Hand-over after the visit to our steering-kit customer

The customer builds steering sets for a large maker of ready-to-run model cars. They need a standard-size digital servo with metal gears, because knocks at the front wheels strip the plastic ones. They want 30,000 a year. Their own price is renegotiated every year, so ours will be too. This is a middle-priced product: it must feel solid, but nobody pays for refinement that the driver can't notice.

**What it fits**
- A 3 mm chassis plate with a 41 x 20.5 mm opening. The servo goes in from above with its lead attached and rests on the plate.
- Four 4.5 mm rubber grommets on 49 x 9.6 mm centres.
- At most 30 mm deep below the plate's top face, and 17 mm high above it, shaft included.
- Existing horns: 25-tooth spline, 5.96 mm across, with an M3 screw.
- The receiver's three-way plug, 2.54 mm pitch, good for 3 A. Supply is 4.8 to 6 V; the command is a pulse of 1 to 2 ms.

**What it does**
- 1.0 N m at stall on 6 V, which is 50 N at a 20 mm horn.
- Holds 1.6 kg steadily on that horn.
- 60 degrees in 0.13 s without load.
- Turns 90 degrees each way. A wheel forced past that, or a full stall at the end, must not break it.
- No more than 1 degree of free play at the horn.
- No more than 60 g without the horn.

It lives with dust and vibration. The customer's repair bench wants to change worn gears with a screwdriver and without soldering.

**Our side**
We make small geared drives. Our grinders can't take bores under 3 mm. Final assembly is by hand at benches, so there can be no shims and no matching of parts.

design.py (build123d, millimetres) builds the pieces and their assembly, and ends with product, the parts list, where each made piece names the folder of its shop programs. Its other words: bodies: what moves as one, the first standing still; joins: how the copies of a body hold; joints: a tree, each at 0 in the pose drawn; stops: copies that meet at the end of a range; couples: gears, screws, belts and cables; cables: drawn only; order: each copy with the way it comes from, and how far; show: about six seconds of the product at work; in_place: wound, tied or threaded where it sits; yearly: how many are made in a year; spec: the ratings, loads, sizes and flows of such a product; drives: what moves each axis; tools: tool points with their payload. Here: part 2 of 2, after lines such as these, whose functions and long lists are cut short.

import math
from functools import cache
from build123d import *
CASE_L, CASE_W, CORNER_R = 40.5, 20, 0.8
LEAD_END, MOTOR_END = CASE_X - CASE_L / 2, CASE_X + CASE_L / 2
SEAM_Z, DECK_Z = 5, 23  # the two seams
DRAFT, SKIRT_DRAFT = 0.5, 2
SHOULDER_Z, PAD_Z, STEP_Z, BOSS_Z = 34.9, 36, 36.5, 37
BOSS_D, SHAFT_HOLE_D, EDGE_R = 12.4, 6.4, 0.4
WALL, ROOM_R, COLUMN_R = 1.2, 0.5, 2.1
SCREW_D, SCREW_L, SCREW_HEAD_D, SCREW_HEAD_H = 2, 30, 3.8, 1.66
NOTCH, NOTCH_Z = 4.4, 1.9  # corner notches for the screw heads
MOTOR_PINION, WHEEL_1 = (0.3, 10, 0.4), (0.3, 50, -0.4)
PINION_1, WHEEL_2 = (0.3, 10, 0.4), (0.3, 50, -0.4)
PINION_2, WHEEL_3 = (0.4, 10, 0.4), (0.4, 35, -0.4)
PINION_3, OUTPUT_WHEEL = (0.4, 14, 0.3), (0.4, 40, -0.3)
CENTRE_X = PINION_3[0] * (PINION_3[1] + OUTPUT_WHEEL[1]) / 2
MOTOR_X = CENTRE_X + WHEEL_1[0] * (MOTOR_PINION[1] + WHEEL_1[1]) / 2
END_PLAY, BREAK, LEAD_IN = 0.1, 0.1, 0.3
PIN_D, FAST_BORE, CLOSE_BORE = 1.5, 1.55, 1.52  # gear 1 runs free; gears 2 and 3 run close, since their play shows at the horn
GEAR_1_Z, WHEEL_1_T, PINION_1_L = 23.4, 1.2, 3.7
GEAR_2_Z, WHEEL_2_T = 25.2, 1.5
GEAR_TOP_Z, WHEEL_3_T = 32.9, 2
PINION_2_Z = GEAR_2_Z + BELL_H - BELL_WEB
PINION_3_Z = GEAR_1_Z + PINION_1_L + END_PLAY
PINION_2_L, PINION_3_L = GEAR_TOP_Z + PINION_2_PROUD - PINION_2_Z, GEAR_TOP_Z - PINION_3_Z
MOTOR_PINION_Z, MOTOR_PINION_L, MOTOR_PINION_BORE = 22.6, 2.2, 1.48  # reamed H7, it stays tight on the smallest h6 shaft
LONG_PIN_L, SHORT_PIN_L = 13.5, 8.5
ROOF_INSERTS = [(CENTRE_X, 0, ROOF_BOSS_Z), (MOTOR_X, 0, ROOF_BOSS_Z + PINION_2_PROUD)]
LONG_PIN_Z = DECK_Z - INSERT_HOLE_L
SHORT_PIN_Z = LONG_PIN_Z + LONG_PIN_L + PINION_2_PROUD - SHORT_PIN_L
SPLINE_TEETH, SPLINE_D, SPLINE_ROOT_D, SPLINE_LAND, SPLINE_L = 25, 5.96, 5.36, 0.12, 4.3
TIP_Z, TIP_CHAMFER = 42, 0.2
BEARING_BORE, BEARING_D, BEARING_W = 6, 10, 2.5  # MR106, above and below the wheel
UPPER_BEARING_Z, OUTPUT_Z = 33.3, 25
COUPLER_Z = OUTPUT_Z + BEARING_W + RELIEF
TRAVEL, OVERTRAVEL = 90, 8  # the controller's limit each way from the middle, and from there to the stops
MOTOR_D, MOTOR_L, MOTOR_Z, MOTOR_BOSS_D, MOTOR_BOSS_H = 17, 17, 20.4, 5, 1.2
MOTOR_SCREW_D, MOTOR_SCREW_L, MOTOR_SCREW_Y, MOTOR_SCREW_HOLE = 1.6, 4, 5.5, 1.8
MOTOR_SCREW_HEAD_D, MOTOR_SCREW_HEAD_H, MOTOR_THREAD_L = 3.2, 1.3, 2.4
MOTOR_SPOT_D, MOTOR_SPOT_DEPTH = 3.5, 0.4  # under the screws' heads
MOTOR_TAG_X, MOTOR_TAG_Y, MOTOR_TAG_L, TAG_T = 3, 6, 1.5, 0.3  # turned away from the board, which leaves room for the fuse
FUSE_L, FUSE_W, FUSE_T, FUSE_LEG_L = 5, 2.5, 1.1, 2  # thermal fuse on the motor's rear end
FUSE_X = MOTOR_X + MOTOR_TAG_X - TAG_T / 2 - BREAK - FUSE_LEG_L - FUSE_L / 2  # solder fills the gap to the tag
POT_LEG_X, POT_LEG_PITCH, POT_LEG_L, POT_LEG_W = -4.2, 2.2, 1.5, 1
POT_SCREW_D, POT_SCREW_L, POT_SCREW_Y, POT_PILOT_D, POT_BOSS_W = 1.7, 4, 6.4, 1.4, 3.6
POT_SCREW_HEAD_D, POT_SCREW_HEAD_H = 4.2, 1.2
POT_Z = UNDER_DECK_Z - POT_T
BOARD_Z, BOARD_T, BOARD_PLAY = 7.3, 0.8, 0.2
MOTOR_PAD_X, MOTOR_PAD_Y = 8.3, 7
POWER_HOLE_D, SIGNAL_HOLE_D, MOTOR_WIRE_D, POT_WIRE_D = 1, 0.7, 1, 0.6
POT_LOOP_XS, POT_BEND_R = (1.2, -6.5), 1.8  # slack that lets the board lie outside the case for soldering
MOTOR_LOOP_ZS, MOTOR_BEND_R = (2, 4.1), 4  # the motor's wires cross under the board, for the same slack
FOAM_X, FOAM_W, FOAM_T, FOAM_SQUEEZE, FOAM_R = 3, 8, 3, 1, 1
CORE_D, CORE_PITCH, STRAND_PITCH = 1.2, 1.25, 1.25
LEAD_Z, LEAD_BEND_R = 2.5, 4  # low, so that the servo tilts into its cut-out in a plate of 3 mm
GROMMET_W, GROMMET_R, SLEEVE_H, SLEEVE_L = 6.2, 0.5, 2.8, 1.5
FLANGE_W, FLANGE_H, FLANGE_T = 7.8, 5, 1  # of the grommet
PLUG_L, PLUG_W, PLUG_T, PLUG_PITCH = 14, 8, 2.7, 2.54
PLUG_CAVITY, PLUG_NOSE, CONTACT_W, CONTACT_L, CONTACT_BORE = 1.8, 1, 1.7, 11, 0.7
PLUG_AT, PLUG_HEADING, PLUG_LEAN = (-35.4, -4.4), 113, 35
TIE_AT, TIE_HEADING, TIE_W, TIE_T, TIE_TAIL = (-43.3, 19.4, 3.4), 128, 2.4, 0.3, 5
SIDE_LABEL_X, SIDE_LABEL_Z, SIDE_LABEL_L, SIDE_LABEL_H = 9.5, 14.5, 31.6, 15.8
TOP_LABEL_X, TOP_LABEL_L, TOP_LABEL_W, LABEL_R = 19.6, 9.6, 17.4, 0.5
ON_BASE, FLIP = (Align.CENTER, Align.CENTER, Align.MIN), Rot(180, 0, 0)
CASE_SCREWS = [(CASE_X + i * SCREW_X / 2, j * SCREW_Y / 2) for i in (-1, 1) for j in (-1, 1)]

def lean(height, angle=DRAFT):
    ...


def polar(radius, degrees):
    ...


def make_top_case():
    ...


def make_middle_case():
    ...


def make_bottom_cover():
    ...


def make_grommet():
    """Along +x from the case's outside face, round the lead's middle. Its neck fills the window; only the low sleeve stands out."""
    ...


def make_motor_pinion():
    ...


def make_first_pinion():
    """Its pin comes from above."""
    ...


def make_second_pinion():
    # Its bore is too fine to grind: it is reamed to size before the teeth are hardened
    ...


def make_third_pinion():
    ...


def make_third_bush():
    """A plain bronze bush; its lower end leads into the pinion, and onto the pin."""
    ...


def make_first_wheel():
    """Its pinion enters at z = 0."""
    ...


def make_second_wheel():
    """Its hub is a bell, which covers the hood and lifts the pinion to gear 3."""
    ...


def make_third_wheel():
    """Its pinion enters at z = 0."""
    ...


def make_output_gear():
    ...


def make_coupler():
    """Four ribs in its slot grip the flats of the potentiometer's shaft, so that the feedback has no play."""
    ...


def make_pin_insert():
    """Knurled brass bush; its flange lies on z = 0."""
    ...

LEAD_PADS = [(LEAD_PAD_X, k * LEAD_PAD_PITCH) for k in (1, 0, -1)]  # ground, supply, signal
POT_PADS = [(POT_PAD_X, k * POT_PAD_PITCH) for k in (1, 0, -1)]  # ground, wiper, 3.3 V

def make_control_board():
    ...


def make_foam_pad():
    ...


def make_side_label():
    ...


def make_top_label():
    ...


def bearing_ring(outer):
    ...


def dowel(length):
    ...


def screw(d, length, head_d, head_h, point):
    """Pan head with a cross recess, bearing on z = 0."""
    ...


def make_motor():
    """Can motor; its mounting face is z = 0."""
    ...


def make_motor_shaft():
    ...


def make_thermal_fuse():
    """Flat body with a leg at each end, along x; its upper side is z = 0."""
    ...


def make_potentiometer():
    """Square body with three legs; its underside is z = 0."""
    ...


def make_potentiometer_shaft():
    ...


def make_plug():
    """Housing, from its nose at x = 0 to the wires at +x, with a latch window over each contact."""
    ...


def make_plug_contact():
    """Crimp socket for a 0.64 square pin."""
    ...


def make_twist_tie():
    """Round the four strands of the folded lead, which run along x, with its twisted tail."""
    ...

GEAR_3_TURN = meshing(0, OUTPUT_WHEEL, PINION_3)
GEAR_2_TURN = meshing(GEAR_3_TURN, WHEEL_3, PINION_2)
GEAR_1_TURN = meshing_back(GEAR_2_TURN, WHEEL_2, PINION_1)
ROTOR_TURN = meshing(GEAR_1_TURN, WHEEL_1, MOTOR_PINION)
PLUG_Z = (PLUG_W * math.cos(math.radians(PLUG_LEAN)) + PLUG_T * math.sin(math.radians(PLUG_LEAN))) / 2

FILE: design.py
PLUG_PLACE = Pos(*PLUG_AT, PLUG_Z) * Rot(0, 0, PLUG_HEADING) * Rot(90 + PLUG_LEAN, 0, 0)
TIE_PLACE = Pos(*TIE_AT) * Rot(0, 0, TIE_HEADING)
SIDE_LABEL_PLACE = Pos(SIDE_LABEL_X, lean(SIDE_LABEL_Z - SEAM_Z) - CASE_W / 2, SIDE_LABEL_Z) * Rot(90 - DRAFT, 0, 0)


# ---------------------------------------------------------------- wiring
def at_tie(strand, way):
    """Where a strand of the folded lead enters and leaves the tie; strand 0 is nearest the case."""
    return [(*(TIE_PLACE * Pos(way * x, (strand - 1.5) * STRAND_PITCH, 0)).position, 90) for x in (-TIE_W / 2, TIE_W / 2)]


# The middle of the ribbon, folded for packing, from the grommet to the plug: x, y, z and its roll from flat to on edge
LEAD_WAY = [
    (-19, 1.9, 4.7, 28), (-24, 4.7, 5.2, 65), (-29.4, 8.4, 5, 90), (-36.4, 14.6, 4.2, 90), *at_tie(0, 1),
    (-43.2, 25.6, 3.9, 90), (-42.4, 29.6, 4.3, 90), (-45.2, 32.4, 4.4, 90), (-48.4, 30.2, 4.4, 90), (-47.4, 25.9, 4, 90), *at_tie(1, -1),
    (-38.2, 14.2, 3.8, 90), (-33.8, 9.6, 4, 90), (-30, 4.8, 4, 90), (-28.2, 0.2, 4, 90), (-30.2, -2.9, 4, 90), (-33.6, -1.6, 4, 90),
    (-35.5, 3.8, 3.8, 90), (-38.4, 10.6, 3.5, 90), *at_tie(2, 1),
    (-49, 24.8, 3.9, 90), (-51.8, 28.8, 4.3, 90), (-55.7, 30.2, 4.4, 90), (-58, 27, 4.4, 90), (-55.6, 23.8, 4.3, 90), (-50.4, 22, 3.9, 90), *at_tie(3, -1),
]


def lead_core(k):
    """Core k (1 black, 0 red, -1 white) from its hole in the board to its contact in the plug."""
    pad_x, pad_y = LEAD_PADS[1 - k]
    plug_back = -(PLUG_PLACE * Pos(1, 0, 0)).position + PLUG_PLACE.position
    middle = [Vector(LEAD_END - FLANGE_T - SLEEVE_L, 0, LEAD_Z), *(Vector(p[:3]) for p in LEAD_WAY), (PLUG_PLACE * Pos(PLUG_L, 0, 0)).position]
    half_x, half_z = polar(LEAD_BEND_R, 45)
    through = [((pad_x, pad_y, BOARD_Z), (0, 0, -1)),
               ((pad_x - LEAD_BEND_R + half_x, (pad_y + k * CORE_PITCH) / 2, LEAD_Z + LEAD_BEND_R - half_z), Vector(-half_x, k * CORE_PITCH - pad_y, -half_z).normalized()),
               ((LEAD_END + WALL + FLANGE_T, k * CORE_PITCH, LEAD_Z), (-1, 0, 0)), (middle[0] + (0, k * CORE_PITCH, 0), (-1, 0, 0))]
    for before, here, after, (*_, roll) in zip(middle, middle[1:], middle[2:], LEAD_WAY):
        ahead, behind = after - here, here - before
        way = (ahead.normalized() * behind.length + behind.normalized() * ahead.length).normalized()
        side = way.cross(Vector(0, 0, 1)).normalized()
        across = side * math.cos(math.radians(roll)) + side.cross(way) * math.sin(math.radians(roll))
        through.append((here + across * k * CORE_PITCH, way))
    through += [((PLUG_PLACE * Pos(x, k * PLUG_PITCH, 0)).position, plug_back) for x in (PLUG_L, PLUG_NOSE + CONTACT_L - FLANGE_T)]
    return through


def motor_wire(k):
    """Down from its pad, across under the board, and on to the tag on the other side; wire A ends at the fuse before its tag."""
    end_x = FUSE_X - FUSE_L / 2 - FUSE_LEG_L if k > 0 else MOTOR_X + MOTOR_TAG_X - TAG_T / 2
    level, tag_z = MOTOR_LOOP_ZS[k < 0], MOTOR_Z - MOTOR_L - MOTOR_TAG_L / 2
    across = (0, -k, 0)
    return [((MOTOR_PAD_X, k * MOTOR_PAD_Y, BOARD_Z), (0, 0, -1)), ((MOTOR_PAD_X, k * (MOTOR_PAD_Y - BOARD_Z + level), level), across),
            ((MOTOR_PAD_X, k * (MOTOR_BEND_R - MOTOR_TAG_Y), level), across), ((MOTOR_PAD_X + MOTOR_BEND_R, -k * MOTOR_TAG_Y, tag_z), (1, 0, 0)),
            ((end_x, -k * MOTOR_TAG_Y, tag_z), (1, 0, 0))]


def pot_wire(k):
    """Up from its pad, and folded twice over the board on its way to the leg."""
    (pad_x, pad_y), leg_y, r = POT_PADS[1 - k], k * POT_LEG_PITCH, POT_BEND_R
    (far, near), z = POT_LOOP_XS, BOARD_Z + BOARD_T
    ahead, back, up = (1, 0, 0), (-1, 0, 0), (0, 0, 1)
    return [((pad_x, pad_y, z), up), ((pad_x + r, pad_y, z + r), ahead), ((far, leg_y, z + r), ahead), ((far + r, leg_y, z + 2 * r), up),
            ((far, leg_y, z + 3 * r), back), ((near, leg_y, z + 3 * r), back), ((near - r, leg_y, z + 4 * r), up),
            ((near, leg_y, z + 5 * r), ahead), ((POT_LEG_X - TAG_T / 2, leg_y, z + 5 * r), ahead)]


def cable(name, d, colour, through):
    return {"name": name, "d": d, "finish": f"{colour} plastic", "through": [["case", [round(v, 3) for v in at], [round(v, 3) for v in way]] for at, way in through]}


if __name__ == "__main__":
    case_screw = screw(SCREW_D, SCREW_L, SCREW_HEAD_D, SCREW_HEAD_H, 0.8 * SCREW_D)
    motor_screw = screw(MOTOR_SCREW_D, MOTOR_SCREW_L, MOTOR_SCREW_HEAD_D, MOTOR_SCREW_HEAD_H, 2 * BREAK)
    pot_screw = screw(POT_SCREW_D, POT_SCREW_L, POT_SCREW_HEAD_D, POT_SCREW_HEAD_H, EDGE_R)
    assembly = Compound(children=[
        Location() * make_middle_case(),  # Middle case-1
        Location() * make_top_case(),  # Top case-1
        Location() * make_bottom_cover(),  # Bottom cover-1
        *[Pos(x, y, NOTCH_Z) * FLIP * case_screw for x, y in CASE_SCREWS],  # Case screw
        Pos(CENTRE_X, 0, DECK_Z) * make_pin_insert(),  # Pin insert-1
        Pos(*ROOF_INSERTS[0]) * FLIP * make_pin_insert(),  # Pin insert-2
        Pos(*ROOF_INSERTS[1]) * FLIP * make_pin_insert(),  # Pin insert-3
        Pos(CENTRE_X, 0, LONG_PIN_Z) * dowel(LONG_PIN_L),  # Long gear pin-1
        Pos(MOTOR_X, 0, SHORT_PIN_Z) * dowel(SHORT_PIN_L),  # Short gear pin-1
        Pos(MOTOR_X, 0, MOTOR_Z) * make_motor(),  # Motor-1
        Pos(MOTOR_X, 0, MOTOR_Z) * make_motor_shaft(),  # Motor shaft-1
        Pos(FUSE_X, -MOTOR_TAG_Y, MOTOR_Z - MOTOR_L) * make_thermal_fuse(),  # Thermal fuse-1
        *[Pos(MOTOR_X, k * MOTOR_SCREW_Y, DECK_Z - MOTOR_SPOT_DEPTH) * motor_screw for k in (-1, 1)],  # Motor screw
        Pos(MOTOR_X, 0, MOTOR_PINION_Z) * Rot(0, 0, ROTOR_TURN) * make_motor_pinion(),  # Motor pinion-1
        Pos(CENTRE_X, 0, GEAR_1_Z + WHEEL_1_T) * Rot(0, 0, GEAR_1_TURN) * FLIP * make_first_wheel(),  # First wheel-1
        Pos(CENTRE_X, 0, GEAR_1_Z) * Rot(0, 0, GEAR_1_TURN) * make_first_pinion(),  # First pinion-1
        Pos(MOTOR_X, 0, GEAR_2_Z) * Rot(0, 0, GEAR_2_TURN) * make_second_wheel(),  # Second wheel-1
        Pos(MOTOR_X, 0, PINION_2_Z) * Rot(0, 0, GEAR_2_TURN) * make_second_pinion(),  # Second pinion-1
        Pos(CENTRE_X, 0, GEAR_TOP_Z - WHEEL_3_T) * Rot(0, 0, GEAR_3_TURN) * make_third_wheel(),  # Third wheel-1
        Pos(CENTRE_X, 0, GEAR_TOP_Z) * Rot(0, 0, GEAR_3_TURN) * FLIP * make_third_pinion(),  # Third pinion-1
        Pos(CENTRE_X, 0, PINION_3_Z) * make_third_bush(),  # Third bush-1
        Pos(0, 0, OUTPUT_Z) * make_output_gear(),  # Output gear-1
        Pos(0, 0, COUPLER_Z) * make_coupler(),  # Coupler-1
        Pos(0, 0, UPPER_BEARING_Z) * bearing_ring(outer=True),  # Upper bearing outer ring-1
        Pos(0, 0, UPPER_BEARING_Z) * bearing_ring(outer=False),  # Upper bearing inner ring-1
        Pos(0, 0, OUTPUT_Z) * bearing_ring(outer=True),  # Lower bearing outer ring-1
        Pos(0, 0, OUTPUT_Z) * bearing_ring(outer=False),  # Lower bearing inner ring-1
        Pos(0, 0, POT_Z) * make_potentiometer(),  # Potentiometer-1
        Pos(0, 0, POT_Z) * make_potentiometer_shaft(),  # Potentiometer shaft-1
        *[Pos(0, k * POT_SCREW_Y, POT_Z) * FLIP * pot_screw for k in (-1, 1)],  # Potentiometer screw
        Pos(0, 0, BOARD_Z) * make_control_board(),  # Control board-1
        Pos(FOAM_X, 0, BOARD_Z - FOAM_T) * make_foam_pad(),  # Foam pad-1
        Pos(LEAD_END, 0, LEAD_Z) * make_grommet(),  # Grommet-1
        PLUG_PLACE * make_plug(),  # Plug-1
        *[PLUG_PLACE * Pos(PLUG_NOSE, k * PLUG_PITCH, 0) * make_plug_contact() for k in (1, 0, -1)],  # Plug contact
        TIE_PLACE * make_twist_tie(),  # Twist tie-1
        SIDE_LABEL_PLACE * make_side_label(),  # Side label-1
        Pos(TOP_LABEL_X, 0, PAD_Z) * make_top_label(),  # Top label-1
    ])

UP, DOWN = [0, 0, 1], [0, 0, -1]
NYLON = {"material": "PA6-GF30", "finish": "black plastic"}
BRASS = {"material": "brass C360", "finish": "brass"}
BRONZE = {"material": "phosphor bronze", "finish": "bronze"}
STEEL = {"material": "alloy steel 42CrMo4", "finish": "blackened steel"}
CASED = {"material": "case-hardening steel 16MnCr5", "finish": "blackened steel"}
MOTOR = "brushed DC motor 17 x 17, 6 V, 19200 rpm, 6 mNm and 2.5 A at stall"
POT = "rotary potentiometer 9.5 mm, 5 kOhm linear, 220 degrees"
PLUG = "servo plug, three-way, 2.54 pitch, 6 V 3 A"
MR106 = f"ball bearing MR106 {BEARING_BORE}x{BEARING_D}x{BEARING_W}"
GREASE = "synthetic (PAO) gear grease with PTFE, NLGI 1"  # 0.3 g in all
CONTACTS = [f"Plug contact-{k}" for k in (1, 2, 3)]

product = {
    "name": "Standard digital metal-gear servo",
    "yearly": 30000,
    "pieces": {
        "Top case": {"folder": "top_case", **NYLON},
        "Middle case": {"folder": "middle_case", **NYLON},
        "Bottom cover": {"folder": "bottom_cover", **NYLON},
        "Output gear": {"folder": "output_gear", **CASED, "finish": "nickel"},
        "Motor pinion": {"folder": "motor_pinion", **STEEL},
        "First wheel": {"folder": "first_wheel", **BRASS},
        "Second wheel": {"folder": "second_wheel", **BRASS},
        "Third wheel": {"folder": "third_wheel", **CASED},
        "First pinion": {"folder": "first_pinion", **BRONZE},
        "Second pinion": {"folder": "second_pinion", **CASED},
        "Third pinion": {"folder": "third_pinion", **STEEL},
        "Third bush": {"folder": "third_bush", **BRONZE},
        "Pin insert": {"folder": "pin_insert", **BRASS},
        "Coupler": {"folder": "coupler", "material": "acetal (POM)", "finish": "white plastic"},
        "Grommet": {"folder": "grommet", "material": "rubber NBR", "finish": "black rubber"},
        "Control board": {"folder": "control_board", "material": "FR4", "finish": "green plastic"},
        "Foam pad": {"folder": "foam_pad", "material": "foam", "finish": "dark grey foam"},
        "Side label": {"folder": "side_label", "material": "PET", "finish": "white plastic"},
        "Top label": {"folder": "top_label", "material": "PET", "finish": "black plastic"},
        "Case screw": {"bought": f"TAPPING {SCREW_D}x{SCREW_L}", "finish": "blackened steel"},
        "Motor screw": {"bought": f"ISO7045 M{MOTOR_SCREW_D}x{MOTOR_SCREW_L}"},
        "Potentiometer screw": {"bought": f"washer-head screw for plastics {POT_SCREW_D}x{POT_SCREW_L}", "material": "steel", "finish": "zinc steel",
                                "threads": [{"male": True, "d": POT_SCREW_D, "pitch": -0.5, "from": [0, 0, 0], "to": [0, 0, -POT_SCREW_L]}]},
        "Long gear pin": {"bought": f"hardened ground steel pin {PIN_D}x{LONG_PIN_L}", "material": "bearing steel 100Cr6", "finish": "steel"},
        "Short gear pin": {"bought": f"hardened ground steel pin {PIN_D}x{SHORT_PIN_L}", "material": "bearing steel 100Cr6", "finish": "steel"},
        "Motor": {"bought": MOTOR, "material": "steel", "finish": "zinc steel", "grams": 16,
                  "threads": [{"male": False, "d": MOTOR_SCREW_D, "pitch": 0.35, "from": [0, k * MOTOR_SCREW_Y, 0], "to": [0, k * MOTOR_SCREW_Y, -MOTOR_THREAD_L]} for k in (-1, 1)]},
        "Motor shaft": {"bought": MOTOR, "material": "steel", "finish": "steel", "grams": 0.3},
        # Its opening temperature is still to be chosen by test
        "Thermal fuse": {"bought": "flat thermal fuse, 3 A, a leg at each end", "material": "PBT-GF30", "finish": "black plastic", "grams": 0.1},
        "Potentiometer": {"bought": POT, "material": "PBT-GF30", "finish": "black plastic", "grams": 1.2},
        "Potentiometer shaft": {"bought": POT, "material": "brass", "finish": "brass", "grams": 0.5},
        "Upper bearing outer ring": {"bought": MR106, "material": "bearing steel 100Cr6", "finish": "steel", "grams": 0.45},
        "Upper bearing inner ring": {"bought": MR106, "material": "bearing steel 100Cr6", "finish": "steel", "grams": 0.2},
        "Lower bearing outer ring": {"bought": MR106, "material": "bearing steel 100Cr6", "finish": "steel", "grams": 0.45},
        "Lower bearing inner ring": {"bought": MR106, "material": "bearing steel 100Cr6", "finish": "steel", "grams": 0.2},
        "Plug": {"bought": PLUG, "material": "PA6", "finish": "black plastic", "grams": 0.25},
        "Plug contact": {"bought": PLUG, "material": "phosphor bronze", "finish": "gold", "grams": 0.08},
        "Twist tie": {"bought": "twist tie, wire in foil", "material": "PET", "finish": "#d8b43c plastic", "grams": 0.1},
    },
    "bodies": {
        "case": ["Middle case-1"],
        "output": ["Output gear-1", "Coupler-1", "Potentiometer shaft-1", "Upper bearing inner ring-1", "Lower bearing outer ring-1"],
        "gear 3": ["Third wheel-1", "Third pinion-1", "Third bush-1"],
        "gear 2": ["Second wheel-1", "Second pinion-1"],
        "gear 1": ["First wheel-1", "First pinion-1"],
        "rotor": ["Motor shaft-1", "Motor pinion-1"],
    },
    "joins": [
        ["Pin insert-1", "Middle case-1", "press"], ["Pin insert-2", "Top case-1", "press"], ["Pin insert-3", "Top case-1", "press"],
        ["Third bush-1", "Third pinion-1", "press"], ["Upper bearing outer ring-1", "Top case-1", "press"],
        ["Lower bearing outer ring-1", "Output gear-1", "press"], ["Coupler-1", "Output gear-1", "press"],
        ["Coupler-1", "Potentiometer shaft-1", "press"], ["Top case-1", "Middle case-1", "press"],
        ["Motor pinion-1", "Motor shaft-1", "press"], ["First pinion-1", "First wheel-1", "press"],
        ["Second pinion-1", "Second wheel-1", "press"], ["Third pinion-1", "Third wheel-1", "press"],
        ["Thermal fuse-1", "Motor-1", "glue"],
        ["Foam pad-1", "Control board-1", "glue"], ["Side label-1", "Middle case-1", "glue"], ["Top label-1", "Top case-1", "glue"],
    ],
    "joints": [
        {"name": "output", "type": "hinge", "on": "case", "moves": "output", "at": [0, 0, UPPER_BEARING_Z], "axis": UP, "range": [-TRAVEL, TRAVEL]},
        {"name": "gear 3", "type": "hinge", "on": "case", "moves": "gear 3", "at": [CENTRE_X, 0, PINION_3_Z + PINION_3_L / 2], "axis": UP},
        {"name": "gear 2", "type": "hinge", "on": "case", "moves": "gear 2", "at": [MOTOR_X, 0, PINION_2_Z + PINION_2_L / 2], "axis": UP},
        {"name": "gear 1", "type": "hinge", "on": "case", "moves": "gear 1", "at": [CENTRE_X, 0, GEAR_1_Z + PINION_1_L / 2], "axis": UP},
        {"name": "rotor", "type": "hinge", "on": "case", "moves": "rotor", "at": [MOTOR_X, 0, MOTOR_Z], "axis": UP},
    ],
    "stops": [{"joint": "output", "at": k * (TRAVEL + OVERTRAVEL), "between": ["Output gear-1", "Top case-1"]} for k in (-1, 1)],
    "couples": [
        {"follows": "gear 3", "drive": "output", "ratio": -OUTPUT_WHEEL[1] / PINION_3[1], "between": ["Third pinion-1", "Output gear-1"]},
        {"follows": "gear 2", "drive": "gear 3", "ratio": -WHEEL_3[1] / PINION_2[1], "between": ["Second pinion-1", "Third wheel-1"]},
        {"follows": "gear 1", "drive": "gear 2", "ratio": -WHEEL_2[1] / PINION_1[1], "between": ["First pinion-1", "Second wheel-1"]},
        {"follows": "rotor", "drive": "gear 1", "ratio": -WHEEL_1[1] / MOTOR_PINION[1], "between": ["Motor pinion-1", "First wheel-1"]},
    ],
    # Stall: 2.3 A through the bridge give 5.5 mN m, x 250 x 0.74 (greased) = 1.0 N m. No load: 19200 rpm / 250 = 460 deg/s, or 0.13 s for 60 degrees
    "drives": [{"joint": "output", "by": ["Motor-1", "Motor shaft-1"], "rated": 0.33, "peak": 1.0, "speed": 460, "brake": False}],
    # The load is a third of the stall torque at the end of a 20 mm horn; no horn is fitted, so it stands on the spline
    "tools": [{"on": "Output gear-1", "at": [0, 0, TIP_Z], "payload_kg": 1.6}],
    # Rail VBAT: 4.8 to 6 V from the receiver, 2.3 A at stall, by the red and black cores (22 AWG) to J1.
    # Rail +3V3: regulator U2 on the board, 10 mA, for the controller U1 and the potentiometer.
    # The receiver's supply limits the current. U1's program, which is not drawn, must cut the drive to a third in a long stall.
    # If U1 or the bridge fails, the thermal fuse between wire A and the motor's tag must open.
    # Command: pulses of 1 to 2 ms by the white core to U1. Without them the bridge is off; there is no brake or stop button.
    # Motor: H-bridge Q1 to Q4 (5 A) by two wires from J2. Potentiometer: three wires to J3, its wiper to the converter of U1.
    "cables": [
        cable("lead ground", CORE_D, "black", lead_core(1)),
        cable("lead supply", CORE_D, "#c8281e", lead_core(0)),
        cable("lead signal", CORE_D, "white", lead_core(-1)),
        cable("motor A", MOTOR_WIRE_D, "#c8281e", motor_wire(1)),
        cable("motor B", MOTOR_WIRE_D, "black", motor_wire(-1)),
        cable("potentiometer ground", POT_WIRE_D, "black", pot_wire(1)),
        cable("potentiometer wiper", POT_WIRE_D, "white", pot_wire(0)),
        cable("potentiometer supply", POT_WIRE_D, "#c8281e", pot_wire(-1)),
    ],
    "order": [
        {"put": ["Middle case-1"]},
        {"put": ["Pin insert-1"], "from": UP, "travel": 15},
        # Deck down. The potentiometer has its three wires soldered on, and is set to mid travel
        {"put": ["Potentiometer-1", "Potentiometer shaft-1"], "from": DOWN, "travel": 30},
        {"put": ["Potentiometer screw-1", "Potentiometer screw-2"], "from": DOWN, "travel": 20},
        # Deck up, until the top case is on: the motor is raised into the case from below.
        # Each pinion is turned in its wheel's countersink until its teeth drop in, and pressed home with retaining compound
        {"group": "gear 1", "steps": [{"put": ["First wheel-1"]}, {"put": ["First pinion-1"], "from": UP, "travel": 5}]},
        {"put": ["@gear 1"], "from": [0, -1, 0], "travel": 25, "grease": f"{GREASE}: on the teeth, in the bore and on both ends"},
        {"put": ["Long gear pin-1", "Short gear pin-1"], "from": UP, "travel": 15, "grease": f"{GREASE}: on both pins"},
        {"group": "motor", "steps": [
            {"put": ["Motor-1", "Motor shaft-1"]},
            {"put": ["Thermal fuse-1"], "from": DOWN, "travel": 5},
            {"put": ["Motor pinion-1"], "from": UP, "travel": 5}]},
        {"put": ["@motor"], "from": DOWN, "travel": 25, "grease": f"{GREASE}: on the pinion"},
        {"put": ["Motor screw-1", "Motor screw-2"], "from": UP, "travel": 15},  # with thread lock
        {"group": "gear 2", "steps": [{"put": ["Second wheel-1"]}, {"put": ["Second pinion-1"], "from": UP, "travel": 5}]},
        {"put": ["@gear 2"], "from": UP, "travel": 15, "grease": f"{GREASE}: on the teeth, in the bore and on both ends"},
        {"group": "output", "steps": [
            {"put": ["Output gear-1"]},
            {"put": ["Coupler-1"], "from": DOWN, "travel": 8},
            {"put": ["Lower bearing outer ring-1", "Lower bearing inner ring-1"], "from": DOWN, "travel": 5}]},
        {"put": ["@output"], "from": UP, "travel": 15, "grease": f"{GREASE}: on the teeth"},
        {"group": "gear 3", "steps": [{"put": ["Third wheel-1"]}, {"put": ["Third pinion-1"], "from": DOWN, "travel": 5}, {"put": ["Third bush-1"], "from": UP, "travel": 8}]},
        {"put": ["@gear 3"], "from": UP, "travel": 18, "grease": f"{GREASE}: on the teeth, in the bore and on both ends"},
        {"group": "top", "steps": [
            {"put": ["Top case-1"]},
            {"put": ["Pin insert-2", "Pin insert-3"], "from": DOWN, "travel": 15},
            {"put": ["Upper bearing outer ring-1", "Upper bearing inner ring-1"], "from": DOWN, "travel": 15}]},
        {"put": ["@top"], "from": UP, "travel": 22},
        # Turned over, with the gears shut in. The lead, with its grommet, and the five inner wires are soldered while the board lies beside the case
        {"group": "board", "steps": [{"put": ["Control board-1"]}, {"put": ["Foam pad-1"], "from": DOWN, "travel": 5}]},
        {"put": ["@board"], "from": DOWN, "travel": 12},
        {"put": ["Grommet-1"], "from": DOWN, "travel": 8},
        {"put": ["Bottom cover-1"], "from": DOWN, "travel": 10},
        {"put": [f"Case screw-{k}" for k in (1, 2, 3, 4)], "from": DOWN, "travel": 35},
        {"put": ["Side label-1"], "from": [0, -1, 0], "travel": 5},
        {"put": ["Top label-1"], "from": UP, "travel": 10},
        {"put": ["Plug-1", *CONTACTS], "from": UP, "travel": 15},  # it comes crimped on the lead, which is soldered in with the board
        {"put": ["Twist tie-1"], "in_place": "tied"},
    ],
    "show": [
        {"move": {"output": 60}, "seconds": 1},
        {"move": {"output": -60}, "seconds": 1.5},
        {"move": {"output": TRAVEL}, "seconds": 1.2},
        {"move": {"output": -TRAVEL}, "seconds": 1.5},
        {"move": {"output": 0}, "seconds": 0.8},
    ],
    "spec": {
        "grams": 54,
        "volts": 6,
        "watts": 15,
        # Stall torque, and the push of a 20 mm horn that goes with it
        "loads": [{"joint": "output", "newton_metres": 1.0}, {"on": "Output gear-1", "newtons": 50, "way": [0, 1, 0], "at": [0, 0, TIP_Z - SPLINE_L / 2]}],
    },
}
